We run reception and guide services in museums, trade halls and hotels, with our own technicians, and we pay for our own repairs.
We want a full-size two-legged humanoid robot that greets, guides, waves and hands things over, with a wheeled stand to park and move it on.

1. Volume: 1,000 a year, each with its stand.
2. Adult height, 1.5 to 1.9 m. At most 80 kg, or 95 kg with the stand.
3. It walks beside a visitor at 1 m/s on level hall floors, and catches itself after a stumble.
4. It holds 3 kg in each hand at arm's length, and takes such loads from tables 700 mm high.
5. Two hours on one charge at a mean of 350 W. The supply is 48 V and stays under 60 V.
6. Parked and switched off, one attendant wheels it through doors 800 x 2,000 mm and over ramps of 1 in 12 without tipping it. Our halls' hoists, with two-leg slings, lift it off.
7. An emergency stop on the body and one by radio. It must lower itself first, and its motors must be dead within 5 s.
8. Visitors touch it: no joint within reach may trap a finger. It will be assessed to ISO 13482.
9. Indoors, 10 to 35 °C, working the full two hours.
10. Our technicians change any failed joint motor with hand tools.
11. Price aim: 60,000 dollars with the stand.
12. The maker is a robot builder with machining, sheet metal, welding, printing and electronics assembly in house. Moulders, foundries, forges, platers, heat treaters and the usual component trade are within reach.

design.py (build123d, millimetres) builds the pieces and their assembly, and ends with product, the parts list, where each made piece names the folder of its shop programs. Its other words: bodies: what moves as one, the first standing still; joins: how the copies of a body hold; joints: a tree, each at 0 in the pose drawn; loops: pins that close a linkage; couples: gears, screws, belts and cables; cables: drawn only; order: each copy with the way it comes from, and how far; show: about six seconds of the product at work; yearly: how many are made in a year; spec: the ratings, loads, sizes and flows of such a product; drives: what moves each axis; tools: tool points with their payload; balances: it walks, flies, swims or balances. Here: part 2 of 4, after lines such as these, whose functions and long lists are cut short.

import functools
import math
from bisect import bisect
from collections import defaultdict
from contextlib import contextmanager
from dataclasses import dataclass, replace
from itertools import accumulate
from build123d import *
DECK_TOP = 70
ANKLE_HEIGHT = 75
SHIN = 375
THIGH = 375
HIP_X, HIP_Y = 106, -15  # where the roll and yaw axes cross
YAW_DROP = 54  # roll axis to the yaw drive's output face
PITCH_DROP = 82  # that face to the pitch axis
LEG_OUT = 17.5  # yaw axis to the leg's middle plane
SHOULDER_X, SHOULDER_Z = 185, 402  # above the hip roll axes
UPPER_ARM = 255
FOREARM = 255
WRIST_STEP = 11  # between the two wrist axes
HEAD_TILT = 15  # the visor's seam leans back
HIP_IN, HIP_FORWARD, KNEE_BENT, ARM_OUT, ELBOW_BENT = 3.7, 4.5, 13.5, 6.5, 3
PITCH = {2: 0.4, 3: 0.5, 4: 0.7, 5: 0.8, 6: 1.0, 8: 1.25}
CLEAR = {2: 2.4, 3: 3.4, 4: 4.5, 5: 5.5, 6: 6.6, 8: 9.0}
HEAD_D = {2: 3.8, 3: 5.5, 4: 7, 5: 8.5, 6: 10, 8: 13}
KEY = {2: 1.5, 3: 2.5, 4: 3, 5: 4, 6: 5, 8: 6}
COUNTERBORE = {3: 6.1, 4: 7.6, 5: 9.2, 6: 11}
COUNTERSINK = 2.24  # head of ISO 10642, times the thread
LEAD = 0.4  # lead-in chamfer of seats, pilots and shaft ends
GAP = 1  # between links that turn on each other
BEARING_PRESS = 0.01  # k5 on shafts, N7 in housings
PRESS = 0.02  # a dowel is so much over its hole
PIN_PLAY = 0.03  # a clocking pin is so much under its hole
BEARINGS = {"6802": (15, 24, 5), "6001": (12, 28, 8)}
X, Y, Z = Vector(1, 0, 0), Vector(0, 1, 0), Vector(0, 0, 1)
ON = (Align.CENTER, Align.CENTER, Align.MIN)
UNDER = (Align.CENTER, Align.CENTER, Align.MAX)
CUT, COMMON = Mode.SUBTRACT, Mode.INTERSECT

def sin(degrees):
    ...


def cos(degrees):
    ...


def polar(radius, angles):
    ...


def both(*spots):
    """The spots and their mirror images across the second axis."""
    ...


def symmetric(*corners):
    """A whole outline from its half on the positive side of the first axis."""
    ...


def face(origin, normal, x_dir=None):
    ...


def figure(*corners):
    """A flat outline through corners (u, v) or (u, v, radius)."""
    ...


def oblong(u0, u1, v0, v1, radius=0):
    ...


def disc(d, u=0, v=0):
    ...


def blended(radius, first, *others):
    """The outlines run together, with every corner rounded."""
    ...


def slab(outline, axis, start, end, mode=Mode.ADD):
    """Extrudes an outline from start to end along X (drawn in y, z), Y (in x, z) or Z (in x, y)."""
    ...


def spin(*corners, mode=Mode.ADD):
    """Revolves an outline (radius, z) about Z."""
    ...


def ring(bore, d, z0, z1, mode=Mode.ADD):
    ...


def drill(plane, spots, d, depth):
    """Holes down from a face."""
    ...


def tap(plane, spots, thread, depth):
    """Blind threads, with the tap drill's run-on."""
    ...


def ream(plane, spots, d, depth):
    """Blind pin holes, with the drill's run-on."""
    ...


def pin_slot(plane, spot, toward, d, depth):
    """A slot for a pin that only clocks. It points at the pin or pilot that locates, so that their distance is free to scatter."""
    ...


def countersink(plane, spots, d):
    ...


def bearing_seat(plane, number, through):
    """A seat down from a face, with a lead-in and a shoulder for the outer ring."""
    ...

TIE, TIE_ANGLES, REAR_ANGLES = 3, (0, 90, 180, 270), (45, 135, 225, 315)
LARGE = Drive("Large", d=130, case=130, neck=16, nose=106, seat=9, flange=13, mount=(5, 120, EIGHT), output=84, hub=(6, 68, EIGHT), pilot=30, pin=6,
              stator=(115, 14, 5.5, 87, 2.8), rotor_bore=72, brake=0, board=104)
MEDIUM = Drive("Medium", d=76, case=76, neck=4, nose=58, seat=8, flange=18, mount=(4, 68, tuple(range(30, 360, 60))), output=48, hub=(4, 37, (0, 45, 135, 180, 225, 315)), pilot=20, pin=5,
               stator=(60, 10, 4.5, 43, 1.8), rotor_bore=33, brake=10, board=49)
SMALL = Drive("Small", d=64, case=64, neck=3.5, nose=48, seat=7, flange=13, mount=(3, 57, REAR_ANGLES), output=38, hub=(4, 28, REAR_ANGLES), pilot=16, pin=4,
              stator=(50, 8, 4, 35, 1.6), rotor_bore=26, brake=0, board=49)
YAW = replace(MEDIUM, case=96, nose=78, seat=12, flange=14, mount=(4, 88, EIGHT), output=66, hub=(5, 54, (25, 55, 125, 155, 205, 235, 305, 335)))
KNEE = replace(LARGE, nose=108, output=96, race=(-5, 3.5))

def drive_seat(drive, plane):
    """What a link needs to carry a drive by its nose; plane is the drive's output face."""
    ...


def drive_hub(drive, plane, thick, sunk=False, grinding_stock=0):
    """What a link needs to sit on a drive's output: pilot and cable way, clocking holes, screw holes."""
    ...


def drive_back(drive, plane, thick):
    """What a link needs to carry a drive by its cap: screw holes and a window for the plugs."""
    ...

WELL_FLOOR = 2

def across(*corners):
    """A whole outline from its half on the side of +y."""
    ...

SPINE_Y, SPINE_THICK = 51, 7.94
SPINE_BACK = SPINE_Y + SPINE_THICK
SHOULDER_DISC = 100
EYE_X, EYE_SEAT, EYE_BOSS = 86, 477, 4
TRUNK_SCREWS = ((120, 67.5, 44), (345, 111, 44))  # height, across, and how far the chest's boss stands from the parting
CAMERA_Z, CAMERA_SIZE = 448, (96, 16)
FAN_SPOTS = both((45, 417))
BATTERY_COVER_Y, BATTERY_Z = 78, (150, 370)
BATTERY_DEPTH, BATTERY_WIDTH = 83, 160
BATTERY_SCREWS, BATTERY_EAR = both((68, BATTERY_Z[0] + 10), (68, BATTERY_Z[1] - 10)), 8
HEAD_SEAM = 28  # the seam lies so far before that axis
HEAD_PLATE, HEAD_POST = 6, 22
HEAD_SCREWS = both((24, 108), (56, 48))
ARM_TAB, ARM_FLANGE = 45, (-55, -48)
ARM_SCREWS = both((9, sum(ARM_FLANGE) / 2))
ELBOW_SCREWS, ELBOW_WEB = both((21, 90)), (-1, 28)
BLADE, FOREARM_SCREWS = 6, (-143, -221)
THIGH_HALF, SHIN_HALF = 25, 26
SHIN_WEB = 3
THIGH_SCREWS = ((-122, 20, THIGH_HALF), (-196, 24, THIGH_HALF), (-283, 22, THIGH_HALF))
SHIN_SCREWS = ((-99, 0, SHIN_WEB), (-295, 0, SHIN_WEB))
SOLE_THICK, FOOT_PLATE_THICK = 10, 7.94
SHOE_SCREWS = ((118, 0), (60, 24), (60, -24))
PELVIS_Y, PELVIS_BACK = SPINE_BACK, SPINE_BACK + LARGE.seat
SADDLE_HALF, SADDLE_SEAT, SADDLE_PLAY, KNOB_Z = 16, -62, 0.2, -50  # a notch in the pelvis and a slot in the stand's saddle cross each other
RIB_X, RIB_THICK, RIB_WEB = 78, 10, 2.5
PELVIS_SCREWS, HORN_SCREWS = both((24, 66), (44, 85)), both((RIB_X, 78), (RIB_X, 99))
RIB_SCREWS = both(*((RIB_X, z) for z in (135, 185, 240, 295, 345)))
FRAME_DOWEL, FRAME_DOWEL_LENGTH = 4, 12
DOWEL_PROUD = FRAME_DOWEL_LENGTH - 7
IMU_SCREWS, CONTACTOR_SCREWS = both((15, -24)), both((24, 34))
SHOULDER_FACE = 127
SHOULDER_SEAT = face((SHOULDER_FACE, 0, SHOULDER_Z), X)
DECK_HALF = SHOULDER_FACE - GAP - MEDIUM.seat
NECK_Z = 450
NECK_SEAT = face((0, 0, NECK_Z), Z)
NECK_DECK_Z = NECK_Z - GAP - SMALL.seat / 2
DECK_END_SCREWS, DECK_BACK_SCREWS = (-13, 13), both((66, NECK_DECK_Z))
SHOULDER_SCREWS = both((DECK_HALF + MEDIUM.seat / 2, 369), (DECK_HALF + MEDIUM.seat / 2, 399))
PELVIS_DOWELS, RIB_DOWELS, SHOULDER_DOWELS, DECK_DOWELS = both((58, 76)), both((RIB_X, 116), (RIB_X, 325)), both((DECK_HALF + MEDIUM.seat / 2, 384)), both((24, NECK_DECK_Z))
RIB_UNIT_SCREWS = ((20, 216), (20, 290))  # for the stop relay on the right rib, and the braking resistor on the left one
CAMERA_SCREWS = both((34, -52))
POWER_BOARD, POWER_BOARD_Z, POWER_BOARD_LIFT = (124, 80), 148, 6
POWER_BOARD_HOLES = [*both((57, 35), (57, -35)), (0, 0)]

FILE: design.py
POWER_SOCKETS = {"left leg": (44, -28), "right leg": (-44, -28), "left arm": (44, 28), "right arm": (-44, 28), "neck": (0, 30)}
MAIN_SPOT, MAIN_SOCKET, MAIN_HEIGHT, MAIN_PIN, MAIN_PINS = (29, -14), (21, 10), 10, 4.6, (5.5, -5.5)  # the battery's two poles have one plug, which fits nowhere else
POWER_HEADERS = {"stop": (-9, -34), "contactor": (7, -33), "power button": (56, -14), "resistor": (56, 12), "computers": (21, 33), "can": (-22, 34)}
COMPUTERS = {"Motion computer": (228, 120, 72, 42), "Perception computer": (318, 110, 88, 60)}  # height of the middle, width, height, depth
FAN, FAN_THICK, FAN_HOLES = 40, 10, ((16, 16), (-16, -16))


def computer_screws(name):
    return both((COMPUTERS[name][1] / 2 + 6, COMPUTERS[name][0]))


def front(y):
    """A face at y that looks forward; its spots are (x, z)."""
    return Plane.XZ.offset(-y)


def from_behind(spots):
    return [(x, -z) for x, z in spots]


def flank(x):
    """A face at x that looks outward; its spots are (y, z)."""
    return Plane.YZ.offset(x)


def make_pelvis():
    notch = SADDLE_HALF + SADDLE_PLAY
    with BuildPart() as pelvis:
        bridge = figure(*symmetric((32, -90), (32, -46), (HIP_X, -46), (HIP_X, 50), (RIB_X + 11, 50), (RIB_X + 11, 107), (66, 107), (56, 95)))
        slab(blended(7, bridge, *(disc(LARGE.ring_d, *spot) for spot in both((HIP_X, 0)))), Y, PELVIS_Y, PELVIS_BACK)
        slab(figure(*symmetric((notch, SADDLE_SEAT), (notch, SADDLE_SEAT - 6), (notch + 6, SADDLE_SEAT - 13), (40, SADDLE_SEAT - 13), (40, -90))), Y, PELVIS_Y, PELVIS_BACK, CUT)
        for spot in both((notch - 2, SADDLE_SEAT - 1)):  # the notch's corners are relieved
            slab(disc(6, *spot), Y, PELVIS_Y, PELVIS_BACK, CUT)
        for side in (1, -1):
            drive_seat(LARGE, face((side * HIP_X, PELVIS_Y - GAP, 0), -Y))
        for spots, d in ((PELVIS_SCREWS, 6), (HORN_SCREWS, CLEAR[6]), (PELVIS_DOWELS[:1], FRAME_DOWEL + PIN_PLAY), (IMU_SCREWS, 3), (CONTACTOR_SCREWS, 4), ([(0, KNOB_Z)], 8)):
            drill(front(PELVIS_Y), spots, d, LARGE.seat)
        pin_slot(front(PELVIS_Y), PELVIS_DOWELS[1], PELVIS_DOWELS[0], FRAME_DOWEL + PIN_PLAY, LARGE.seat)
        drill(front(PELVIS_Y), [(0, 0)], 20, LARGE.seat)  # cable way
    return pelvis.part


SPINE_OUTLINE = symmetric((56, 56, 8), (86, 72, 5), (86, 285, 40), (126, 345, 20), (126, 406, 8), (80, NECK_Z + 2, 12))
SPINE_WINDOWS = ((-34, 34, 96, 108, 5.9), (-42, -7, 120, 164, 10), (7, 42, 120, 164, 10), (-50, 50, 186, 262, 10), (-48, 48, 282, 380, 10))
SPINE_HOLES = ((PELVIS_SCREWS + HORN_SCREWS, CLEAR[6]), (RIB_SCREWS, CLEAR[5]), (SHOULDER_SCREWS + DECK_BACK_SCREWS + both(*((y, z) for z, y, _ in TRUNK_SCREWS)), CLEAR[4]),
               (PELVIS_DOWELS + RIB_DOWELS + SHOULDER_DOWELS + DECK_DOWELS, FRAME_DOWEL - PRESS))
SPINE_TAPPED = ((BATTERY_SCREWS, 5), ([spot for name in COMPUTERS for spot in computer_screws(name)], 4),
                ([(x, z + POWER_BOARD_Z) for x, z in POWER_BOARD_HOLES] + [(x + u, z + v) for x, z in FAN_SPOTS for u, v in FAN_HOLES], 3))


def make_spine():
    with BuildPart() as spine:
        slab(figure(*SPINE_OUTLINE), Z, 0, SPINE_THICK)
        for window in SPINE_WINDOWS:
            slab(oblong(*window), Z, 0, SPINE_THICK, CUT)
        top = Plane.XY.offset(SPINE_THICK)
        drill(top, FAN_SPOTS, FAN - 5, SPINE_THICK)
        for spots, d in SPINE_HOLES + SPINE_TAPPED:
            drill(top, spots, d, SPINE_THICK)
        countersink(face((0, 0, 0), -Z), from_behind(RIB_SCREWS), COUNTERSINK * 5)
    return spine.part


def on_spine(dowels, *screws):
    """The holes in an edge that stands on the spine's front: a round one for its first dowel, a slot for a second, and those for screws (spots, thread, depth)."""
    edge, (first, *others) = face((0, SPINE_Y, 0), Y), from_behind(dowels)
    ream(edge, [first], FRAME_DOWEL + PIN_PLAY, DOWEL_PROUD + 1)
    for spot in others:
        pin_slot(edge, spot, first, FRAME_DOWEL + PIN_PLAY, DOWEL_PROUD + 1)
    for spots, thread, depth in screws:
        tap(edge, from_behind(spots), thread, depth)


def make_spine_rib():
    inner, outer, (_, low), (_, high) = RIB_X - RIB_THICK / 2, RIB_X + RIB_THICK / 2, *RIB_UNIT_SCREWS
    with BuildPart() as rib:
        slab(figure((SPINE_Y, 71), (SPINE_Y, 400), (42, 400, 3), (38, 372, 40), (-12, 335, 20), (-12, 110, 20), (24, 71, 10)), X, inner, outer)
        for foot, top in ((114, low - 6), (low + 6, high - 6), (high + 6, 330)):
            slab(oblong(-4, 34, foot, top, 8.5), X, inner, RIB_X - RIB_WEB / 2, CUT)
            slab(oblong(-4, 34, foot, top, 8.5), X, RIB_X + RIB_WEB / 2, outer, CUT)
        drill(flank(outer), RIB_UNIT_SCREWS, 4, RIB_THICK)
        on_spine(RIB_DOWELS[::2], (HORN_SCREWS[::2], 6, 15), (RIB_SCREWS[::2], 5, 13.5))
    return rib.part


def make_shoulder_plate():
    r, outer = MEDIUM.ring_d / 2, DECK_HALF + MEDIUM.seat
    with BuildPart() as plate:
        corners = ((-r, -r, r), (SPINE_Y, -r, 3), (SPINE_Y, 4, 3), (22, 50, 8), (-22, 50, 8), (-r, 24, 30))
        slab(figure(*((y, z + SHOULDER_Z, radius) for y, z, radius in corners)), X, DECK_HALF, outer)
        drive_seat(MEDIUM, SHOULDER_SEAT)
        spots = [(y, NECK_DECK_Z) for y in DECK_END_SCREWS]
        drill(flank(outer), spots, CLEAR[4], MEDIUM.seat)
        countersink(flank(outer), spots, COUNTERSINK * 4)
        on_spine(SHOULDER_DOWELS[::2], (SHOULDER_SCREWS[::2], 4, 10))
    return plate.part


def make_neck_deck():
    top = NECK_Z - GAP
    with BuildPart() as deck:
        slab(figure(*symmetric((46, -62, 8), (54, -22, 12), (DECK_HALF, -22, 2), (DECK_HALF, 22, 2), (84, 28, 12), (76, SPINE_Y, 3))), Z, top - SMALL.seat, top)
        drive_seat(SMALL, NECK_SEAT)
        for spot in both((EYE_X, 0)):
            slab(disc(20, *spot), Z, top, top + EYE_BOSS)
        drill(Plane.XY.offset(top + EYE_BOSS), both((EYE_X, 0)), 8, SMALL.seat + EYE_BOSS)
        drill(Plane.XY.offset(top), CAMERA_SCREWS, CLEAR[3], SMALL.seat)
        drill(Plane.XY.offset(top), both((50, 28)), 16, SMALL.seat)  # cable ways
        for side in (1, -1):
            tap(face((side * DECK_HALF, 0, NECK_DECK_Z), X * side), [(y, 0) for y in DECK_END_SCREWS], 4, 10)
        on_spine(DECK_DOWELS, (DECK_BACK_SCREWS, 4, 10))
    return deck.part


# ---------------------------------------------------------------- the leg
ROLL_DISC_THICK = 15
ROLL_FACE = PELVIS_Y - GAP - HIP_Y
ROLL_HUB = face((0, ROLL_FACE, 0), -Y)
YAW_SEAT = face((0, 0, -YAW_DROP), -Z)
YAW_HUB, YAW_FLANGE = face((0, 0, 0), -Z), 9.5
YAW_SADDLE, YAW_ARCH, YAW_FILLET = (33, 48, 30), LARGE.ring_d + 5, 3  # half width, half length and depth of the saddle over the hip's drum, and the arch under it
HIP_FACE = THIGH_HALF - LARGE.seat - GAP  # the two output faces from the leg's middle plane
PITCH_SEAT = face((LEG_OUT - HIP_FACE, 0, -PITCH_DROP), X)
PITCH_HUB, KNEE_SEAT = face((-HIP_FACE, 0, 0), X), face((HIP_FACE, 0, 0), -X)
HUB_THICK = 8
# At either end of its travel the knee's lever is 19, so its peak torque puts 19.3 kN through the rod: 121 MPa in the rod's bushes, 48 in the knee's.
KNEE_CRANK, KNEE_CRANK_ANGLE = 50, 22.5  # from the shin's line, backward
KNEE_LEVER = (KNEE_CRANK * sin(KNEE_CRANK_ANGLE), -KNEE_CRANK * cos(KNEE_CRANK_ANGLE))
CRANK_HUB = face((HIP_FACE, 0, 0), -X, Vector(0, *KNEE_LEVER))
ROD_BUSH, KNEE_BUSH, BUSH_FLANGE = (16, 18, 10), (20, 23, 10), (30, 1.5)  # wrapped bushes of ISO 3547: bore, seat (H7) and length in the seat; the flange of the knee's
BUSH_PRESS, BUSH_PLAY = 0.04, 0.04  # a bush is so much over its seat, and its pin so much under its bore
ROD_PIN, ROD_THICK, ROD_EYE, ROD_SLOT = ROD_BUSH[0] - BUSH_PLAY, 12, 28, 6.5
ROD_BELLY, ROD_FLATS, ROD_FILLET = 15.88, (125, 75), 2.3  # the rod keeps its plate's thickness, but for a flat so far from its upper and its lower eye
CRANK_PIN_END, CRANK_FILLET = HIP_FACE + ROD_THICK / 2, 2.3
GUARD_WALL, GUARD_SLIT = 2, 6
KNEE_HALF, KNEE_BOSS = 17, 27
SHIN_HEAD = KNEE_HALF - BUSH_FLANGE[1] - 0.1
THIGH_BOX = (-300, -72)
THIGH_BOLTS = ((-31.5, -87), (-6, -87), (-8, -165), (-8, -228), (-7, -289))
THIGH_DOWELS, DOWEL, DOWEL_LENGTH = ((-19, -87), (-30, -228)), 6, 16
THIGH_POCKETS = ((-35, -3, -154, -98, 7), (-35, -3, -217, -176, 7), (-35, -3, -274, -239, 7))
THIGH_WEB = 3.5
ANKLE_DRIVES = ((-150, -1), (-235, 1))  # height on the shin, and the side that the output looks to
ANKLE_CRANK, HEEL_LEVER, CRANK_THICK, BALL_WIDTH = 48, 45, 6, 14
ROD_X = SHIN_HALF + GAP + CRANK_THICK + BALL_WIDTH / 2
ROD_D, ROD_START = 9.525, 26  # a rod begins so far from its ball
FORK_HALF, CROSS_SHOULDER, BLOCK_HALF, BLOCK_THICK, CROSS_HALF = 17, 19, 16.5, 12, 16
PLATE_TOP = SOLE_THICK + FOOT_PLATE_THICK - ANKLE_HEIGHT
HEEL_BAR_D, HEEL_BAR_LENGTH, BAR_THREAD_DEPTH = 12.5, 2 * ROD_X - BALL_WIDTH, 14
BLOCK_SCREWS = both((9, CROSS_SHOULDER + BLOCK_THICK / 2))
BLOCK_WAIST = ((BLOCK_HALF + 1, 0), (BLOCK_HALF, 0), (BLOCK_HALF, -3.5, 15), (9, -19.5, 8.5), (BLOCK_HALF + 1, -24))  # room for the shin's fork when the foot is pitched and rolled


def ankle_seat(z, side):
    return face((side * (SHIN_HALF + GAP), 0, z), X * side)


def make_hip_roll_bracket():
    r, top, foot, inner = YAW.ring_d / 2, LARGE.output / 2 + 2, -YAW_DROP + GAP, ROLL_FACE - ROLL_DISC_THICK
    with BuildPart() as bracket:
        slab(figure((-r, foot), (ROLL_FACE, foot), (ROLL_FACE, top), (inner, top), (inner, foot + YAW.seat, 5), (-r, foot + YAW.seat)), X, -r, r)
        slab(figure((-r, -r, r), (r, -r, r), (r, ROLL_FACE), (-r, ROLL_FACE)), Z, foot, top, COMMON)
        slab(figure((-r, foot), (r, foot), (r, top, r), (-r, top, r)), Y, -r, ROLL_FACE, COMMON)
        drive_hub(LARGE, ROLL_HUB, ROLL_DISC_THICK)
        drive_seat(YAW, YAW_SEAT)
    return bracket.part


def make_hip_yaw_bracket():
    """The pitch drive's ring hangs in the arch of a saddle, which takes the leg's sideways moment over a quarter of the ring."""
    (wide, long, deep), far, r = YAW_SADDLE, LEG_OUT - HIP_FACE - GAP, YAW_ARCH / 2
    near, foot = far - LARGE.seat, -PITCH_DROP - r
    with BuildPart(mode=Mode.PRIVATE) as arches:
        for x, end in ((near, -wide), (far, wide)):
            spin((0, x), (r, x, YAW_FILLET), (r, end), (0, end))
    with BuildPart() as bracket:
        slab(oblong(-wide, wide, -long, long, 20), Z, -deep, 0)
        add(face((0, 0, -PITCH_DROP), X) * arches.part, mode=CUT)
        slab(blended(12, disc(LARGE.ring_d, 0, -PITCH_DROP), oblong(-long, long, -PITCH_DROP, 40)) & oblong(-r, r, foot, 0), X, near, far)
        for x0, x1 in ((-wide, near - YAW_FILLET - 0.4), (far + YAW_FILLET + 0.4, wide)):  # room for the screws' heads
            slab(oblong(-31.5, 31.5, -40, -YAW_FLANGE, 5), X, x0, x1, CUT)
        slab(oblong(-6, 6, -40, -YAW_FLANGE + 2.5, 5), X, -wide, near, CUT)  # cable way
        drive_hub(YAW, YAW_HUB, YAW_FLANGE)
        drill(Plane.XY, [(0, 0)], YAW.pilot, 16)
        drive_seat(LARGE, PITCH_SEAT)
    return bracket.part


def thigh_outline():
    r, knee = KNEE_BOSS, -THIGH
    return figure((-39, 0), (-39, -285, 100), (-r, knee + 30, 60), (-r, knee - r, r), (r, knee - r, r), (r, knee + 25, 40), (20, knee + 70, 60), (22, -120, 100), (44, 0))


def make_thigh_half(side):
    """The outer half (1) carries the knee's drive, the inner half (-1) sits on the hip's output."""
    def layer(outline, a, b, mode=Mode.ADD):
        slab(outline, X, *sorted((side * a, side * b)), mode)

    rod_side = HIP_FACE - HUB_THICK
    whole = blended(25, disc(LARGE.ring_d), thigh_outline())
    below_hip, swing = whole - disc(LARGE.ring_d + 5), disc(LARGE.ring_d - 2 * GUARD_WALL)
    ribbed = blended(5, (swing & oblong(-2, 80, -80, 80)).faces()[0], disc(LARGE.output + 6))  # the front, where the crank never comes, stays thick
    outside, parting, cheek = face((side * THIGH_HALF, 0, 0), X * side), face((0, 0, 0), -X * side), face((side * KNEE_HALF, 0, -THIGH), -X * side)
    with BuildPart() as half:
        plate = HIP_FACE + GAP if side > 0 else HIP_FACE
        layer(whole if side > 0 else below_hip, plate, THIGH_HALF)
        layer(whole & oblong(-80, 80, THIGH_BOX[0], 80), GUARD_SLIT / 2, plate)
        layer(whole & oblong(-80, 3, *THIGH_BOX), 0, GUARD_SLIT / 2)
        layer(oblong(3, KNEE_CRANK + 11, THIGH_BOX[0] - 10, 0), 0, rod_side, CUT)  # the rod's way
        layer(oblong(3, KNEE_CRANK + 11, THIGH_BOX[0] - 10, THIGH_BOX[1], 9), 0, round(ROD_BELLY / 2 + GAP), CUT)  # and that of its belly
        layer(swing if side > 0 else ribbed, 0, plate if side > 0 else rod_side, CUT)  # the rim round it keeps fingers from the knee's crank
        layer(oblong(-80, 80, -THIGH - 40, THIGH_BOX[0]), 0, KNEE_HALF, CUT)  # room for the shin's head
        layer(disc(2 * KNEE_BOSS, 0, -THIGH), THIGH_HALF, KNEE_BOSS)
        for pocket in (*THIGH_POCKETS, (3, 60, -285, -100, 9)):
            layer(oblong(*pocket), 0, THIGH_HALF - THIGH_WEB, CUT)
        drill(cheek, [(0, 0)], KNEE_BUSH[1], KNEE_BOSS - KNEE_HALF)
        countersink(cheek, [(0, 0)], KNEE_BUSH[1] + 4 * LEAD)
        drill(outside, [(-y, side * z) for z, y, _ in THIGH_SCREWS], CLEAR[4], THIGH_HALF)
        ream(parting, [(y, -side * z) for y, z in THIGH_DOWELS], DOWEL + side * 0.02, DOWEL_LENGTH / 2 + (side > 0))
        if side > 0:
            drive_seat(KNEE, KNEE_SEAT)
            drill(outside, THIGH_BOLTS, CLEAR[5], THIGH_HALF)
            drill(outside, THIGH_BOLTS, COUNTERBORE[5], THIGH_HALF - 10)
        else:
            drive_hub(LARGE, PITCH_HUB, HUB_THICK, sunk=True)
            tap(parting, THIGH_BOLTS, 5, 13)
    return half.part


def crank_outline():
    return blended(8, disc(LARGE.output + 2), figure(*across((12, 39), (KNEE_CRANK + 12, 20, 13))))


def make_knee_crank(grinding_stock=0):
    r = ROD_PIN / 2 + grinding_stock
    with BuildPart() as crank:
        slab(crank_outline(), Z, -grinding_stock, HUB_THICK)
        with BuildPart(mode=Mode.PRIVATE) as pin:
            spin((0, HUB_THICK - 1), (r + 3, HUB_THICK - 1), (r + 3, HUB_THICK), (r, HUB_THICK, CRANK_FILLET), (r, CRANK_PIN_END - LEAD), (r - LEAD, CRANK_PIN_END), (0, CRANK_PIN_END))
        add(Pos(KNEE_CRANK, 0) * pin.part)
        drive_hub(LARGE, Plane.XY.offset(-grinding_stock), HUB_THICK + grinding_stock, sunk=True, grinding_stock=grinding_stock)
    return crank.part


def rod_outline():
    shank = figure(*across((0, 7.5), (60, 7.5, 200), (100, 9, 200), (THIGH - 100, 9, 200), (THIGH - 60, 7.5, 200), (THIGH, 7.5)))
    return blended(30, shank, disc(ROD_EYE), disc(ROD_EYE, THIGH))


def make_knee_rod():
    """Bellied both ways, as it is pushed. Its flats pass the crank and go into the shin's fork."""
    flat = face((0, 0, (ROD_BELLY - ROD_THICK) / 2), -Z)
    with BuildPart() as rod:
        slab(rod_outline(), Z, 0, ROD_BELLY)
        for x, reach in zip((0, THIGH), ROD_FLATS):
            with BuildPart(mode=Mode.PRIVATE) as flats:
                for side in (1, -1):
                    spin((0, side * ROD_THICK / 2), (reach, side * ROD_THICK / 2, ROD_FILLET), (reach, side * ROD_BELLY), (0, side * ROD_BELLY))
            add(Pos(x, 0, ROD_BELLY / 2) * flats.part, mode=CUT)
        drill(flat, [(0, 0), (THIGH, 0)], ROD_BUSH[1], ROD_THICK)
        countersink(flat, [(0, 0), (THIGH, 0)], ROD_BUSH[1] + 2 * LEAD)
    return rod.part


def stepped(top, *steps, lead=LEAD):
    """The outline (radius, z) of a pin from its top down, with a lead-in at both ends; a step is a diameter and the height where it ends."""
    corners = [(d / 2, z) for (d, end), start in zip(steps, (top, *(end for _, end in steps))) for z in (start, end)]
    (first, _), (last, foot) = corners[0], corners[-1]
    return [(first - lead, top), (first, top - lead), *corners[1:-1], (last, foot + lead), (last - lead, foot)]


# Each pin goes in top first, and stops on its collar or step.
KNEE_JOURNAL, COLLAR_THICK = KNEE_BUSH[0] - BUSH_PLAY, 2
KNEE_PIN_HOLES, ROD_PIN_HOLES = (KNEE_BUSH[0], 21.5), (14, 17)  # in the shin's inner and outer cheek
KNEE_PIN = (KNEE_BOSS, (KNEE_JOURNAL, SHIN_HEAD), (KNEE_PIN_HOLES[0] + 2 * PRESS, ROD_SLOT), (KNEE_PIN_HOLES[1] + 2 * PRESS, -SHIN_HEAD), (KNEE_JOURNAL, -KNEE_BOSS))
KNEE_ROD_PIN = (SHIN_HEAD, (ROD_PIN_HOLES[0] + 2 * PRESS, ROD_SLOT), (ROD_PIN, -ROD_SLOT), (ROD_PIN_HOLES[1] + 2 * PRESS, -SHIN_HEAD))
HEEL_BAR = (HEEL_BAR_LENGTH / 2, (HEEL_BAR_D - 0.5, BLOCK_HALF), (HEEL_BAR_D + 2 * PRESS, -BLOCK_HALF), (16, -BLOCK_HALF - COLLAR_THICK), (HEEL_BAR_D - 0.5, -HEEL_BAR_LENGTH / 2))
AXLE_END, AXLE_SCREW, AXLE_WASHER = SHIN_HALF - 0.3, 5, (5.3, 15, 1.2)
ANKLE_AXLE = (AXLE_END, (BEARINGS["6001"][0] + BEARING_PRESS, -SHIN_HALF), (16, -SHIN_HALF - COLLAR_THICK))


def make_pin(steps, thread=0, ends=()):
    with BuildPart() as pin:
        outline = stepped(*steps)
        spin((0, outline[0][1]), *outline, (0, outline[-1][1]))
        for z in ends:
            tap(face((0, 0, z), Z * math.copysign(1, z)), [(0, 0)], thread, BAR_THREAD_DEPTH)
    return pin.part


def make_shin():
    (upper, _), (lower, _), ankle = *ANKLE_DRIVES, -SHIN
    outer = flank(SHIN_HEAD)
    with BuildPart() as shin:
        beam = figure((-22, 22, 22), (22, 22, 22), (22, -14, 20), (37, -46, 17), (22, -80, 30), (22, lower), (15, lower - 50, 60), (15, ankle + 28, 30), (18, ankle + 12, 20), (18, ankle - 18, 18),
                      (-18, ankle - 18, 18), (-18, ankle + 12, 20), (-15, ankle + 28, 30), (-15, lower - 50, 60), (-22, lower))
        slab(blended(10, beam, disc(73, 0, upper), disc(73, 0, lower)), X, -SHIN_HALF, SHIN_HALF)
        for side in (1, -1):
            def layer(outline, a, b, mode=CUT):
                slab(outline, X, *sorted((side * a, side * b)), mode)

            layer(oblong(-50, 50, -68, 30), SHIN_HEAD, SHIN_HALF)
            layer(oblong(-17, 17, -112, -86, 7), SHIN_WEB, SHIN_HALF)
            layer(oblong(-10.5, 10.5, -314, -276, 7), SHIN_WEB, SHIN_HALF)
            bearing_seat(face((side * SHIN_HALF, 0, ankle), X * side), "6001", SHIN_HALF - FORK_HALF)
        for z, side in ANKLE_DRIVES:
            drill(face((-side * SHIN_HALF, 0, z), -X * side), [(0, 0)], SMALL.d + 1.5, 2 * SHIN_HALF - SMALL.seat)
            drive_seat(SMALL, ankle_seat(z, side))
        slab(oblong(-ROD_SLOT, ROD_SLOT, -73, 40, 5), Y, -50, 50, CUT)
        slab(oblong(-FORK_HALF, FORK_HALF, ankle - 40, ankle + 42, 8), Y, -50, 50, CUT)
        for spot, (small, large) in (((0, 0), KNEE_PIN_HOLES), (KNEE_LEVER, ROD_PIN_HOLES)):
            drill(outer, [spot], small, 2 * SHIN_HEAD)
            drill(outer, [spot], large, SHIN_HEAD)
            countersink(outer, [spot], large + 2 * LEAD)
        drill(flank(SHIN_HALF), [(-y, z) for z, y, _ in SHIN_SCREWS], CLEAR[4], 2 * SHIN_HALF)
    return shin.part


def make_ankle_crank():
    with BuildPart() as crank:
        slab(blended(7, disc(SMALL.output + 2), figure((0, -15), (ANKLE_CRANK + 7.5, -6.5, 6.5), (ANKLE_CRANK + 7.5, 6.5, 6.5), (0, 15))), Z, 0, CRANK_THICK)
        drive_hub(SMALL, Plane.XY, CRANK_THICK, sunk=True)
        drill(Plane.XY.offset(CRANK_THICK), [(ANKLE_CRANK, 0)], 6, CRANK_THICK)
    return crank.part


def rod_length(z):
    return SHIN + z - 2 * ROD_START


def make_tapped_bar(d, length):
    with BuildPart() as bar:
        Cylinder(d / 2, length, align=ON)
        for end in (face((0, 0, 0), -Z), face((0, 0, length), Z)):
            tap(end, [(0, 0)], 6, BAR_THREAD_DEPTH)
    return bar.part


TRUNNION = (BEARINGS["6001"][0] + BEARING_PRESS) / 2

CROSS_OUTLINE = ((TRUNNION - LEAD, CROSS_SHOULDER + 8), (TRUNNION, CROSS_SHOULDER + 8 - LEAD), (TRUNNION, CROSS_SHOULDER), (8, CROSS_SHOULDER), (8, 12), (18, 9))


def make_ankle_cross():
    with BuildPart() as cross:
        half = ((0, CROSS_OUTLINE[0][1]), *CROSS_OUTLINE)
        spin(*half, *((u, -v) for u, v in half[::-1]))
        slab(oblong(-CROSS_HALF, CROSS_HALF, -30, 30), Z, -30, 30, COMMON)
        drill(flank(CROSS_HALF), [(0, 0)], BEARINGS["6001"][0] - PRESS, 2 * CROSS_HALF)
        for side in (1, -1):
            countersink(face((side * CROSS_HALF, 0, 0), X * side), [(0, 0)], BEARINGS["6001"][0] + 2 * LEAD)
    return cross.part


def make_ankle_block(heel):
    near, far, r = CROSS_SHOULDER, CROSS_SHOULDER + BLOCK_THICK, BLOCK_HALF
    lug = ((far, -26, 8), (HEEL_LEVER + 10.5, -8, 10), (HEEL_LEVER + 10.5, 10, 10)) if heel else ()
    with BuildPart() as block:
        slab(figure((near, PLATE_TOP), (far, PLATE_TOP), *lug, (far, r), (near, r)), X, -r, r)
        slab(figure((-r, PLATE_TOP), (r, PLATE_TOP), (r, r, r), (-r, r, r)), Y, near, 60, COMMON)
        for side in (1, -1):
            slab(figure(*((side * x, *rest) for x, *rest in BLOCK_WAIST)), Y, near, far, CUT)
        bearing_seat(front(near), "6001", 10 if heel else BLOCK_THICK)
        tap(face((0, 0, PLATE_TOP), -Z), [(x, -y) for x, y in BLOCK_SCREWS], 5, 12)
        if heel:
            drill(flank(r), [(HEEL_LEVER, 0)], HEEL_BAR_D, 2 * r)
            for side in (1, -1):
                countersink(face((side * r, HEEL_LEVER, 0), X * side), [(0, 0)], HEEL_BAR_D + 2 * LEAD)
    return block.part


FOOT_OUTLINE = across((-66, 27, 22), (-10, 37, 150), (85, 41, 120), (146, 28, 26))
FOOT_BLOCK_SCREWS = [(way * y, x) for x, y in BLOCK_SCREWS for way in (1, -1)]
SOLE_HOLES = [*SHOE_SCREWS, *FOOT_BLOCK_SCREWS]  # every screw of the foot comes out through the sole


def make_foot_plate():
    with BuildPart() as plate:
        slab(figure(*FOOT_OUTLINE), Z, 0, FOOT_PLATE_THICK)
        for spots, thread in ((FOOT_BLOCK_SCREWS, 5), (SHOE_SCREWS, 4)):
            drill(face((0, 0, 0), -Z), spots, CLEAR[thread], FOOT_PLATE_THICK)
            countersink(face((0, 0, 0), -Z), spots, COUNTERSINK * thread)
    return plate.part


# ---------------------------------------------------------------- the arm and the neck
SHOULDER_REACH = SHOULDER_X - SHOULDER_FACE
SHOULDER_HUB, SHOULDER_FLANGE = face((-SHOULDER_REACH, 0, 0), X, Z), 7
ARM_FACE = 38
ARM_SEAT = face((0, -ARM_FACE, 0), -Y)
ARM_YAW_FACE = ARM_FLANGE[0] + SMALL.back_z
ARM_YAW_SEAT = face((0, 0, ARM_YAW_FACE), -Z, Y)
LINK_LENGTH = UPPER_ARM + ARM_YAW_FACE
LINK_HUB, LINK_FLANGE = face((0, 0, 0), -Z), 7
ELBOW_FACE = ELBOW_WEB[1] + GAP
ELBOW_SEAT, ELBOW_HUB = face((ELBOW_FACE, 0, -LINK_LENGTH), X, -Y), face((ELBOW_FACE, 0, 0), X)
CUFF = (-48, -42)
FOREARM_FACE = CUFF[0] + SMALL.back_z
FOREARM_SEAT = face((0, 0, FOREARM_FACE), -Z, -X)
ELBOW_WAY, ELBOW_WAY_FLOOR = 6.4, ELBOW_FACE + 4  # the cable's groove down the bracket's cheek
WRIST_DROP = FOREARM + FOREARM_FACE
FOREARM_FLANGE = 6
WRIST_PIN, TONGUE_HALF = 4, 4
CYLINDER_TOP, CYLINDER_FOOT = (13.5, -22), (17, WRIST_STEP / 2)
SMALL_BALL, SMALL_BALL_WIDTH, SMALL_EYE = 12, 16, (15, 3.4)
CYLINDER_Y = BLADE + SMALL_BALL_WIDTH / 2
HAND_FACE, HAND_BASE, HAND_SCREWS = -16, (12, 19, 5), both((6, 14), (6, -14))
HEAD_CAMERA_SCREWS, DISPLAY_SCREWS = both((22, 86)), both((20, 54))


def make_shoulder_bracket():
    near, r = -SHOULDER_REACH + SHOULDER_FLANGE, MEDIUM.ring_d / 2
    y0, y1, big = -ARM_FACE + GAP, -ARM_FACE + GAP + MEDIUM.seat, SHOULDER_DISC / 2
    with BuildPart() as bracket:
        slab(figure((near - 1, y0), (r, y0), (r, y1), (near, y1, 8), (near, y1 + 12), (near - 1, y1 + 12)), Z, -r, r)
        slab(blended(8, disc(MEDIUM.ring_d), oblong(near - 10, 0, -32, 32)), Y, -big, big, COMMON)
        slab(disc(SHOULDER_DISC), X, -SHOULDER_REACH, near)
        drive_hub(MEDIUM, SHOULDER_HUB, SHOULDER_FLANGE)
        drive_seat(MEDIUM, ARM_SEAT)
    return bracket.part


def make_upper_arm_bracket():
    foot, top = ARM_FLANGE
    r = SMALL.ring_d / 2
    with BuildPart() as bracket:
        slab(figure((-ARM_TAB, foot), (ARM_TAB, foot), (ARM_TAB, top), (-ARM_FACE, top, 5), (-ARM_FACE, 30), (-ARM_TAB, 30)), X, -r, r)
        slab(blended(6, disc(SMALL.ring_d), oblong(-26, 26, -ARM_TAB - 10, 0), oblong(-15, 15, 0, ARM_TAB + 10)), Z, foot, 30, COMMON)
        slab(figure((-26, 26, 26), (26, 26, 26), (26, top + 5), (r, top + 5), (r, foot), (-r, foot), (-r, top + 5), (-26, top + 5)), Y, -ARM_TAB, ARM_TAB, COMMON)
        drive_hub(MEDIUM, ARM_SEAT, ARM_TAB - ARM_FACE)
        drive_back(SMALL, ARM_YAW_SEAT, top - foot)
        slab(oblong(-4, 4, foot - 5, -36, 3.9), Y, -ARM_TAB, 0, CUT)  # cable way
        for way in (1, -1):
            tap(face((0, way * ARM_TAB, (foot + top) / 2), Y * way), [(x, 0) for x, _ in ARM_SCREWS], 3, 8)
    return bracket.part


def make_arm_link():
    near, far = ELBOW_WEB
    web, wide, axis = far - SMALL.seat, 22.5, -LINK_LENGTH
    bosses = [(y, z + axis) for y, z in ELBOW_SCREWS]
    end = bosses[0][1] - 4.5
    with BuildPart() as link:
        neck = figure(*symmetric((wide, 20), (wide, end - 6, 8), (12.5, axis + 62, 15), (12.5, axis)))
        outline = blended(5, neck, disc(SMALL.ring_d, 0, axis), *(disc(9, *spot) for spot in bosses)) & oblong(-50, 50, axis - 50, 0)
        slab(outline, X, web, far)
        slab(outline & oblong(-50, 50, end, 0), X, near, web)
        slab(figure(*symmetric((19, -LINK_FLANGE, 5), (19, end + 17, 5), (16.5, end + 9, 5), (16.5, end - 1))), X, near, web, CUT)
        slab(oblong(-wide, wide, -LINK_FLANGE, 0), X, -19, near)
        drive_hub(SMALL, LINK_HUB, LINK_FLANGE)
        drill(Plane.XY, SMALL.pin_spots, SMALL.pin, LINK_FLANGE + 2)
        drive_seat(SMALL, ELBOW_SEAT)
        drill(flank(far), bosses, CLEAR[3], far - near)
    return link.part


def make_elbow_bracket():
    foot, top = CUFF
    outer, r = ELBOW_FACE + CRANK_THICK, SMALL.ring_d / 2
    with BuildPart() as bracket:
        slab(figure((-r, foot), (outer, foot), (outer, 20), (ELBOW_FACE, 20), (ELBOW_FACE, top, 5), (-r, top)), Y, -r, r)
        slab(blended(6, disc(SMALL.ring_d), oblong(0, outer + 10, -20, 20)), Z, foot, 20, COMMON)
        slab(figure((-20, 20, 20), (20, 20, 20), (20, top + 5), (r, top + 5), (r, foot), (-r, foot), (-r, top + 5), (-20, top + 5)), X, -r, outer, COMMON)
        drive_hub(SMALL, ELBOW_HUB, CRANK_THICK, sunk=True)
        drive_back(SMALL, FOREARM_SEAT, top - foot + 0.5)
        slab(oblong(-ELBOW_WAY / 2, ELBOW_WAY / 2, foot, 0), X, ELBOW_WAY_FLOOR, outer, CUT)  # cable way, from the hub down
        slab(oblong(-ELBOW_WAY / 2, ELBOW_WAY / 2, foot - 5, top + 9, 3.1), X, 0, outer, CUT)  # and in to the forearm's plug
    return bracket.part


def make_forearm_link():
    wrist, (x, z) = -WRIST_DROP, CYLINDER_TOP
    upper, lower = (s - FOREARM_FACE for s in FOREARM_SCREWS)
    with BuildPart() as link:
        blade = figure((-12, -FOREARM_FLANGE, 3), (-16, -FOREARM_FLANGE), (-16, -1), (x + 5, -1), (x + 5, z - 5, 5), (5, z - 9, 5), (5, wrist - 5, 5), (-5, wrist - 5, 5), (-5, wrist + 14, 20), (-12, wrist + 45, 40))
        slab(blade, Y, -BLADE, BLADE)
        slab(oblong(2, 12, lower + 10, upper - 12, 4), Y, -BLADE, BLADE, CUT)  # room for the cylinders to swing
        for side in (1, -1):
            slab(oblong(-20, 20, wrist - 10, wrist + 11), Y, *sorted((side * TONGUE_HALF, side * BLADE)), CUT)
        slab(oblong(-19, 19, -19, 19, 8), Z, -FOREARM_FLANGE, 0)
        slab(oblong(-7, 7, -19, -FOREARM_FLANGE, 3.5), Y, -BLADE, BLADE, CUT)  # cable way
        drive_hub(SMALL, LINK_HUB, FOREARM_FLANGE)
        drill(Plane.XY, [(0, 0)], SMALL.pilot, FOREARM_FLANGE + 4)
        drill(front(-BLADE), [CYLINDER_TOP], 3, 2 * BLADE)
        drill(front(-BLADE), [(0, upper), (0, lower)], CLEAR[3], 2 * BLADE)
        drill(front(-BLADE), [(0, wrist)], WRIST_PIN - PRESS, 2 * BLADE)
    return link.part


def make_wrist_knuckle():
    with BuildPart() as knuckle:
        slab(figure((-5, 5, 5), (5, 5, 5), (5, -WRIST_STEP - 6), (-5, -WRIST_STEP - 6)), Y, -8, 8)
        slot = TONGUE_HALF + 0.05
        slab(figure(*symmetric((slot, -6.2, 1.7), (slot, 6), (8, 6), (8, -WRIST_STEP - 6, 7.5))), X, -5, 5, COMMON)
        drill(front(-8), [(0, 0)], WRIST_PIN + 0.03, 16)
        drill(flank(5), [(0, -WRIST_STEP)], WRIST_PIN + 0.03, 10)
    return knuckle.part


def make_hand_flange():
    (x, z), (deep, wide, thick) = CYLINDER_FOOT, HAND_BASE
    base = HAND_FACE + thick
    with BuildPart() as flange:
        slab(figure((-10, base), (-10, 6, 2), (-5.05, 6, 1), (-5.05, base + 1, 3), (5.05, base + 1, 3), (5.05, 6, 1), (x - 3, z + 4.5, 4), (x + 4.5, z + 4.5, 4), (x + 4.5, z - 4.5, 4), (deep, -2.5, 3), (deep, base)), Y, -BLADE, BLADE)
        slab(oblong(-deep, deep, -wide, wide, 6), Z, HAND_FACE, base)
        drill(Plane.XY.offset(base), HAND_SCREWS, CLEAR[3], thick)
        drill(front(-BLADE), [CYLINDER_FOOT], 3, 2 * BLADE)
        ream(face((-10, 0, 0), -X), [(0, 0)], WRIST_PIN - PRESS, 21)
    return flange.part


def make_head_frame():
    y0, y1, outer = -HEAD_SEAM - HEAD_PLATE / 2, -HEAD_SEAM + HEAD_PLATE / 2, ELBOW_FACE + CRANK_THICK
    with BuildPart() as frame:
        slab(figure((-20, -20, 20), (20, -20, 20), (20, 9, 20), (-12, 48, 20), (y1, 98), (y0, 98), (y0, 24, 15), (-20, 8, 15)), X, ELBOW_FACE, outer)
        slab(figure((-62, 42, 5), (ELBOW_FACE, 42, 7), (ELBOW_FACE, 34), (48, 34, 10), (62, 42, 5), (62, 56, 5), (outer, 68, 10), (outer, 116, 10), (-outer, 116, 10), (-outer, 68, 10), (-62, 56, 5)), Y, y0, y1)
        slab(oblong(-15, 15, 64, 106, 7), Y, y0, y1, CUT)  # cable way
        for spot in HEAD_SCREWS:  # posts that meet the visor's bosses
            slab(disc(9, *spot), Y, y0 - HEAD_POST, y0)
        drive_hub(SMALL, ELBOW_HUB, CRANK_THICK, sunk=True)
        drill(front(y0 - HEAD_POST), HEAD_SCREWS + HEAD_CAMERA_SCREWS + DISPLAY_SCREWS, CLEAR[3], HEAD_PLATE + HEAD_POST)
    return frame.part


# ---------------------------------------------------------------- the stand
STAND, STAND_Y, STAND_THICK = (420, 450), 25, 7.94
POST_Y, POST_D, POST_WALL = 145, 50.8, 2
POST_FOOT_D, POST_TOP_D = 96, 64
POST_FOOT_SCREWS, SADDLE_SCREWS = polar(38, REAR_ANGLES), [(0, 13), (0, -13)]
CASTOR_SPOTS, CASTOR_PLATE, CASTOR_HOLES = both((182, 197), (182, -197)), (50, 2), both((19, 19), (19, -19))
CASTOR_SCREWS = [(x + u, y + v) for x, y in CASTOR_SPOTS for u, v in CASTOR_HOLES]
CASTOR_D, CASTOR_HEIGHT = 40, DECK_TOP - STAND_THICK
SADDLE_FOOT, SADDLE_PAD = -120, 20
KNOB_Y, KNOB_STUD = PELVIS_BACK + 16.5, 25
SHIN_LEAN = KNEE_BENT - HIP_FORWARD
HIP_Z = DECK_TOP + ANKLE_HEIGHT + (YAW_DROP + PITCH_DROP + THIGH * cos(HIP_FORWARD) + SHIN * cos(SHIN_LEAN)) * cos(HIP_IN) + LEG_OUT * sin(HIP_IN)
POST_LENGTH = HIP_Z + SADDLE_FOOT - DECK_TOP - 2 * STAND_THICK
STAND_POST_SCREWS = [(x, y + POST_Y - STAND_Y) for x, y in POST_FOOT_SCREWS]
STAND_OUTLINE = (-STAND[0] / 2, STAND[0] / 2, -STAND[1] / 2, STAND[1] / 2, 5)


def make_stand_deck():
    with BuildPart() as deck:
        slab(oblong(*STAND_OUTLINE), Z, 0, STAND_THICK)
        drill(Plane.XY.offset(STAND_THICK), CASTOR_SCREWS, 5, STAND_THICK)
        drill(Plane.XY.offset(STAND_THICK), STAND_POST_SCREWS, 6, STAND_THICK)
    return deck.part


def make_post():
    with BuildPart() as post:
        ring(POST_D - 2 * POST_WALL, POST_D, 0, POST_LENGTH)
    return post.part


def make_post_flange(d, spots, hole):
    with BuildPart() as flange:
        Cylinder(d / 2, STAND_THICK, align=ON)
        drill(Plane.XY.offset(STAND_THICK), spots, hole, STAND_THICK)
    return flange.part


def make_saddle():
    """The pelvis is lowered into its flared slot, and stands there before the knob goes in."""
    pad, lip, top = SADDLE_FOOT + SADDLE_PAD, PELVIS_Y - SADDLE_PLAY, SADDLE_SEAT + 23
    with BuildPart() as saddle:
        slot = ((PELVIS_BACK + 3, top + 4), (PELVIS_BACK, top), (PELVIS_BACK, SADDLE_SEAT), (lip, SADDLE_SEAT), (lip, top - 6), (lip - 4, top))
        slab(figure((PELVIS_BACK + 10, SADDLE_FOOT, 8), (POST_Y + 26, SADDLE_FOOT), (POST_Y + 26, pad, 5), (POST_Y - 32, pad, 12), (KNOB_Y, SADDLE_SEAT - 14, 12), (KNOB_Y, top + 4, 5), *slot,
                    (lip - 10, top, 2), (lip - 10, SADDLE_SEAT - 16, 12)), X, -SADDLE_HALF, SADDLE_HALF)
        drill(Plane.XY.offset(pad), [(x, y + POST_Y) for x, y in SADDLE_SCREWS], CLEAR[8], SADDLE_PAD)
        drill(front(PELVIS_BACK), [(0, KNOB_Z)], CLEAR[8], KNOB_Y - PELVIS_BACK)
    return saddle.part


# ---------------------------------------------------------------- bought parts
def make_screw(standard, d, length):
    r, tip = d / 2, 0.6 * PITCH[d]
    head = {"ISO4762": ((r, 0), (HEAD_D[d] / 2, 0), (HEAD_D[d] / 2, 0.9 * d), (HEAD_D[d] / 2 - 0.1 * d, d), (0, d)),
            "ISO7380": ((r, 0), (0.9 * d, 0), (0.9 * d, 0.1 * d), (0.7 * d, 0.36 * d), (0.4 * d, 0.55 * d), (0, 0.55 * d)),
            "ISO10642": ((r, r - COUNTERSINK * r), (COUNTERSINK * r, 0), (0, 0))}[standard]
    with BuildPart() as screw:
        spin((0, -length), (r - tip, -length), (r, tip - length), *head)
        key = KEY[d] if standard == "ISO4762" else KEY[d] * 0.8
        extrude(Plane.XY.offset(head[-1][1]) * figure(*polar(key / math.sqrt(3), range(0, 360, 60))), amount=-0.42 * d, mode=CUT)
    return screw.part


def make_sleeve(bore, d, z0, z1):
    with BuildPart() as sleeve:
        ring(bore, d, z0, z1)
    return sleeve.part


def make_knee_bush():
    (bore, seat, length), (flange, thick) = KNEE_BUSH, BUSH_FLANGE
    with BuildPart() as bush:
        ring(bore, seat + BUSH_PRESS, 0, length)
        ring(bore, flange, -thick, 0)
    return bush.part


def make_dowel(d, length):
    with BuildPart() as dowel:
        spin((0, 0), (d / 2 - LEAD, 0), (d / 2, 2 * LEAD), (d / 2, length - 2 * LEAD), (d / 2 - LEAD, length), (0, length))
    return dowel.part


def hexagon(across_flats):
    return figure(*polar(across_flats / math.sqrt(3), range(0, 360, 60)))


CLIP_HEIGHT, CLIP_LENGTH = 4.5, 12


def make_cable_clip(d):
    """It stands on z = 0, and the cable runs along X."""
    with BuildPart() as clip:
        slab(figure(*symmetric((5, 0), (5, 1.2), (d / 2 + 1, 1.2), (d / 2 + 1, CLIP_HEIGHT + d / 2 + 0.6, 1.5))), X, -CLIP_LENGTH / 2, CLIP_LENGTH / 2)
        slab(disc(d, 0, CLIP_HEIGHT), X, -CLIP_LENGTH, CLIP_LENGTH, CUT)
        slab(oblong(-0.3 * d, 0.3 * d, CLIP_HEIGHT, 10), X, -CLIP_LENGTH, CLIP_LENGTH, CUT)
    return clip.part


def make_lock_nut():
    with BuildPart() as nut:
        slab(hexagon(10), Z, 0, 3)
        drill(Plane.XY.offset(3), [(0, 0)], 6, 3)
    return nut.part


STANDOFF_LENGTH, STANDOFF_THREAD = SPINE_Y + TRUNK_SCREWS[0][2], 12


def make_standoff(thread, flats, length, stud):
    with BuildPart() as standoff:
        slab(hexagon(flats), Z, 0, length)
        Cylinder(thread / 2, stud, align=UNDER)
        drill(Plane.XY.offset(length), [(0, 0)], thread, STANDOFF_THREAD)
    return standoff.part


def eye(d, width, ball):
    """An eye round a ball, with its bore along X."""
    slab(disc(d), X, -width / 2, width / 2)
    Sphere(ball / 2 + 0.03, mode=CUT, rotation=(0, 90, 0))


ROD_END_REACH = 36


def make_rod_end():
    with BuildPart() as end:
        ring(0, 6, -ROD_END_REACH, -9)
        eye(21, 6.5, 15)
    return end.part


def make_ball(ball, bore, neck, width):
    """A ball with a neck on each side, for a wide tilt; its bore is along Z."""
    root = math.sqrt(ball ** 2 - neck ** 2) / 2
    with BuildPart() as piece:
        Sphere(ball / 2)
        slab(disc(ball + 2), Z, -root, root, COMMON)
        ring(0, neck, -width / 2, width / 2)
        drill(Plane.XY.offset(width / 2), [(0, 0)], bore, width)
    return piece.part


CYLINDER_SPAN = math.hypot(CYLINDER_FOOT[0] - CYLINDER_TOP[0], WRIST_DROP + CYLINDER_TOP[1] + WRIST_STEP - CYLINDER_FOOT[1])


def make_cylinder_case():
    with BuildPart() as case:
        spin((0, -6.5), (1.6, -6.5), (1.6, -12), (7, -17), (7, -62), (4, -68), (4, -88), (2.52, -88), (2.52, -48), (0, -48))
        eye(*SMALL_EYE, SMALL_BALL)
    return case.part


def make_cylinder_rod():
    with BuildPart() as rod:
        spin((0, 6.5), (1.6, 6.5), (1.6, 12), (2.5, 14), (2.5, CYLINDER_SPAN - 66), (0, CYLINDER_SPAN - 66))
        eye(*SMALL_EYE, SMALL_BALL)
    return rod.part


PALM = ((-4, -18, 18, -25, 25, 14), (-20, -20, 20, -30, 29, 15), (-50, -20, 20, -39, 38, 15), (-80, -14, 16, -43, 42, 11), (-110, -9, 11, -42, 41, 6))  # z, x, y, corner
KNUCKLES = {"index": (-30, -102), "middle": (-10.2, -105), "ring": (9.6, -103), "little": (29.4, -97)}
KNUCKLE_X, FINGER_WIDTH, FINGER_PIN = 1, 17.4, 4
THUMB_BASE, THUMB_PIVOT = (-9, -32, -46), (0, -19, -3)


def make_palm():
    with BuildPart() as palm:
        loft([Plane.XY.offset(z) * oblong(*sizes) for z, *sizes in PALM])
        slab(oblong(-HAND_BASE[0] - 0.2, HAND_BASE[0] + 0.2, -HAND_BASE[1] - 0.2, HAND_BASE[1] + 0.2, 6), Z, HAND_FACE, 0, CUT)
        drill(Plane.XY.offset(HAND_FACE), HAND_SCREWS, 3, 8)
        for y, z in KNUCKLES.values():
            slab(figure((KNUCKLE_X + 9.6, z + 9.6, 9.6), (-30, z + 9.6), (-30, z - 30), (30, z - 30), (30, z - 2), (KNUCKLE_X + 9.6, z - 2)), Y, y - FINGER_WIDTH / 2 - 0.2, y + FINGER_WIDTH / 2 + 0.2, CUT)
            slab(disc(FINGER_PIN, KNUCKLE_X, z), Y, y - FINGER_WIDTH / 2 - 0.5, y + FINGER_WIDTH / 2 + 0.5)
        x, y, z = THUMB_BASE
        slab(oblong(-40, x + 10.5, -70, y + 10.5, 10.5), Z, z - 13.2, z + 11.2, CUT)
        slab(disc(FINGER_PIN, x, y), Z, z - 15, z + 13)
    return palm.part


def digit(joints, width):
    """A finger through its joints (x, z, thickness), with a crease at each."""
    for (x0, z0, d0), (x1, z1, d1) in zip(joints, joints[1:]):
        length = math.hypot(x1 - x0, z1 - z0)
        with BuildPart(mode=Mode.PRIVATE) as phalanx:
            slab(figure((-d0 / 2, -d0 / 2, d0 / 2 - 0.6), (length + d1 / 2, -d1 / 2, d1 / 2 - 0.6), (length + d1 / 2, d1 / 2, d1 / 2 - 0.6), (-d0 / 2, d0 / 2, d0 / 2 - 0.6)), Y, -width / 2, width / 2)
            fillet([e for f in phalanx.faces().filter_by(Axis.Y) for e in f.edges()], 4)
        add(Pos(x0, 0, z0) * Rot(Y=-math.degrees(math.atan2(z1 - z0, x1 - x0))) * phalanx.part)
        width -= 1.2


def make_finger():
    with BuildPart() as finger:
        digit(((0, 0, 17), (-5, -31, 16), (-15, -50, 14.5), (-26, -62, 13)), FINGER_WIDTH)
        drill(front(-FINGER_WIDTH / 2), [(0, 0)], FINGER_PIN + 0.06, FINGER_WIDTH)
    return finger.part


def make_thumb_base():
    _, y, z = THUMB_PIVOT
    with BuildPart() as base:
        ring(0, 20, -13, 11)
        slab(oblong(y - 6, 0, z - 6, z + 6, 5.9), X, -3, 3)
        slab(disc(FINGER_PIN, y, z), X, -10, 10)
        drill(Plane.XY.offset(11), [(0, 0)], FINGER_PIN + 0.06, 24)
    return base.part


def make_thumb():
    with BuildPart() as thumb:
        digit(((0, 0, 16.5), (-9, -28, 18.5), (-8, -49, 15.5)), 20)
        slab(oblong(-6.5, 20, -13, 13, 6), Y, -3.1, 3.1, CUT)
        drill(front(-10), [(0, 0)], FINGER_PIN + 0.06, 20)
    return thumb.part


BATTERY_PLUG, BATTERY_PLUG_HEIGHT, BATTERY_PLUG_DEPTH = (-32, 22, 67, 81), 12, 8


def battery_key():
    """The plug's tongue; a cut corner lets it in one way round only."""
    x0, x1, y0, y1 = BATTERY_PLUG
    return figure((x0 + 2, y0 + 2), (x1 - 2, y0 + 2), (x1 - 2, y1 - 6), (x1 - 6, y1 - 2), (x0 + 2, y1 - 2))


def make_battery_plug():
    low = BATTERY_Z[0]
    with BuildPart() as plug:
        slab(oblong(*BATTERY_PLUG, 3), Z, low - BATTERY_PLUG_HEIGHT, low)
        slab(battery_key(), Z, low, low + BATTERY_PLUG_DEPTH)
    return plug.part


def make_battery():
    low, high = BATTERY_Z
    with BuildPart() as battery:
        slab(oblong(-BATTERY_WIDTH / 2, BATTERY_WIDTH / 2, low, high, 8), Y, SPINE_BACK, SPINE_BACK + BATTERY_DEPTH)
        fillet(battery.faces().sort_by(Axis.Y)[-1].edges(), 7)
        for x, z in BATTERY_SCREWS:
            slab(oblong(x - 14, x + 14, z - 14, z + 14, 6), Y, SPINE_BACK + BATTERY_EAR, SPINE_BACK + BATTERY_DEPTH, CUT)
        slab(battery_key(), Z, low, low + BATTERY_PLUG_DEPTH, CUT)
        drill(front(SPINE_BACK), BATTERY_SCREWS, CLEAR[5], BATTERY_EAR)
    return battery.part


def make_computer(name):
    z, wide, high, deep = COMPUTERS[name]
    with BuildPart() as computer:
        slab(oblong(-wide / 2, wide / 2, z - high / 2, z + high / 2, 5), Y, SPINE_Y - deep, SPINE_Y)
        slab(oblong(-wide / 2 - 11, wide / 2 + 11, z - 10, z + 10, 3), Y, SPINE_Y - 3, SPINE_Y)
        for k in range(-5, 6):  # cooling fins
            slab(oblong(9 * k - 3, 9 * k + 3, z - high / 2, z + high / 2), Y, SPINE_Y - deep, SPINE_Y - deep + 12, CUT)
        drill(front(SPINE_Y - 3), computer_screws(name), CLEAR[4], 3)
    return computer.part


def make_eared_box(spots, thread, outline, deep):
    """A unit on the pelvis, with an ear for each of its screws."""
    (x, z), _ = spots
    with BuildPart() as unit:
        slab(outline, Y, PELVIS_Y - deep, PELVIS_Y)
        slab(oblong(-x - 4.5, x + 4.5, z - 6, z + 6, 4), Y, PELVIS_Y - 3, PELVIS_Y)
        drill(front(PELVIS_Y - 3), spots, CLEAR[thread], 3)
    return unit.part


def make_fan():
    with BuildPart() as fan:
        slab(oblong(-FAN / 2, FAN / 2, -FAN / 2, FAN / 2, 3), Z, 0, FAN_THICK)
        ring(18, FAN - 2, 0, FAN_THICK, CUT)
        for angle in range(0, 360, 72):
            slab(Rot(Z=angle) * figure((7, -2), (19.5, 1), (18, 8), (7, 3)), Z, 3, 5)
        drill(Plane.XY.offset(FAN_THICK), polar(16 * math.sqrt(2), REAR_ANGLES), CLEAR[3], FAN_THICK)
    return fan.part


def make_chest_camera():
    wide, high = CAMERA_SIZE
    low, deck = CAMERA_Z - high / 2, NECK_Z - GAP
    with BuildPart() as camera:
        slab(figure((-44, deck), (-63, deck), (-63, low), (-91, low), (-79, low + high), (-44, low + high)), X, -wide / 2, wide / 2)
        slab(oblong(-wide / 2, wide / 2, low, low + high, 5), Y, -92, -44, COMMON)
        drill(front(-92), [(x, CAMERA_Z) for x in (-30, -10, 30)], 8, 12)  # lenses
        drill(Plane.XY.offset(deck + 7), CAMERA_SCREWS, 3, 7)
    return camera.part


def make_speaker():
    top, (x, y) = NECK_Z - GAP - SMALL.seat, CAMERA_SCREWS[0]
    with BuildPart() as speaker:
        slab(oblong(-26, 26, y - 10, y + 12, 3), Z, top - 34, top)
        slab(oblong(-x - 5, x + 5, y - 6, y + 6, 4), Z, top - 3, top)
        countersink(front(y - 10), [(0, top - 18)], 28)
        drill(Plane.XY.offset(top), CAMERA_SCREWS, CLEAR[3], 3)
    return speaker.part


HEAD_FRONT, HEAD_CAMERA_DOWN = -HEAD_SEAM - HEAD_PLATE / 2, 15


def make_head_camera():
    """Its lenses stand ahead of the display, and look down."""
    z, middle = HEAD_CAMERA_SCREWS[0][1], HEAD_FRONT - 48
    with BuildPart(mode=Mode.PRIVATE) as case:
        slab(oblong(-42, 42, -11, 11, 10), Y, -12, 12)
        drill(front(-12), [(x, 0) for x in (-28, 0, 28)], 10, 2)  # lenses
    with BuildPart() as camera:
        add(Pos(0, middle, z) * Rot(X=HEAD_TILT + HEAD_CAMERA_DOWN) * case.part)
        for spot in HEAD_CAMERA_SCREWS:
            slab(disc(9, *spot), Y, middle, HEAD_FRONT)
        drill(front(HEAD_FRONT - 7), HEAD_CAMERA_SCREWS, 3, 7)
    return camera.part


def make_rib_unit(wide, deep, fins):
    """A unit on the outside of a rib, with an ear at each end."""
    (y, low), (_, high) = RIB_UNIT_SCREWS
    x = RIB_X + RIB_THICK / 2
    with BuildPart() as unit:
        slab(oblong(y - wide / 2, y + wide / 2, low + 6, high - 6, 2), X, x, x + deep)
        slab(oblong(y - 6, y + 6, low - 5, high + 5, 4), X, x, x + 3)
        for k in range(fins):
            slab(oblong(y + 5 * k - 2.5 * fins + 1.5, y + 5 * k - 2.5 * fins + 3.5, low, high), X, x + deep - 3, x + deep, CUT)
        drill(flank(x + 3), RIB_UNIT_SCREWS, CLEAR[4], 3)
    return unit.part


def make_display():
    with BuildPart() as display:
        slab(oblong(-38, 38, -10, 66, 6), Y, HEAD_FRONT - 58, HEAD_FRONT - 50)
        for spot in DISPLAY_SCREWS:
            slab(disc(9, *spot), Y, HEAD_FRONT - 50, HEAD_FRONT)
        drill(front(HEAD_FRONT - 7), DISPLAY_SCREWS, 3, 7)
    return display.part


BUTTON_THREAD, BUTTON_BODY = 16, 24


def make_button(head):
    with BuildPart() as button:
        spin((0, -BUTTON_BODY), (7, -BUTTON_BODY), (7, -10), (BUTTON_THREAD / 2, -10), (BUTTON_THREAD / 2, 0), *head)
    return button.part


def make_button_nut():
    with BuildPart() as nut:
        slab(hexagon(19), Z, -WELL_FLOOR - 3, -WELL_FLOOR)
        drill(Plane.XY, [(0, 0)], BUTTON_THREAD, 10)
    return nut.part


EYE_SPACER = EYE_SEAT - NECK_Z + GAP - EYE_BOSS
EYE_SHANK = EYE_SPACER + EYE_BOSS + SMALL.seat


def make_lifting_eye():
    with BuildPart() as lifting_eye:
        spin((0, -EYE_SHANK), (4, -EYE_SHANK), (4, 0), (10, 0), (10, 2), (7, 6), (0, 6))
        with Locations((0, 0, 18)):
            Torus(14, 4, rotation=(90, 0, 0))
    return lifting_eye.part


CASTOR_TRAIL = 16


def make_castor_fork():
    axle, (plate, thick) = CASTOR_D / 2 - CASTOR_HEIGHT, CASTOR_PLATE
    with BuildPart() as fork:
        slab(oblong(-plate / 2, plate / 2, -plate / 2, plate / 2, 5), Z, -thick, 0)
        spin((0, -thick), (13, -thick), (13, -7), (18, -8), (18, -16), (0, -16))
        for x in (-13, 11):
            slab(figure((-12, -15), (12, -15), (CASTOR_TRAIL + 9, axle - 6, 6), (CASTOR_TRAIL - 7, axle - 6, 6)), X, x, x + 2)
        slab(disc(6, CASTOR_TRAIL, axle), X, -14, 14)
        slab(figure((12, -13), (32, -13, 6), (40, -20, 4), (56, -20), (56, -22), (39, -22, 6), (31, -15, 4), (12, -15)), X, -10, 10)  # the brake's pedal
        drill(Plane.XY, CASTOR_HOLES, CLEAR[5], thick)
    return fork.part


def make_star_knob():
    with BuildPart() as knob:
        spin((0, -KNOB_STUD), (3.2, -KNOB_STUD), (4, 0.8 - KNOB_STUD), (4, 0), (9, 0), (9, 11), (20, 14, 2), (20, 25, 4), (0, 25))
        drill(Plane.XY.offset(25), polar(23, range(0, 360, 60)), 13, 15)
    return knob.part
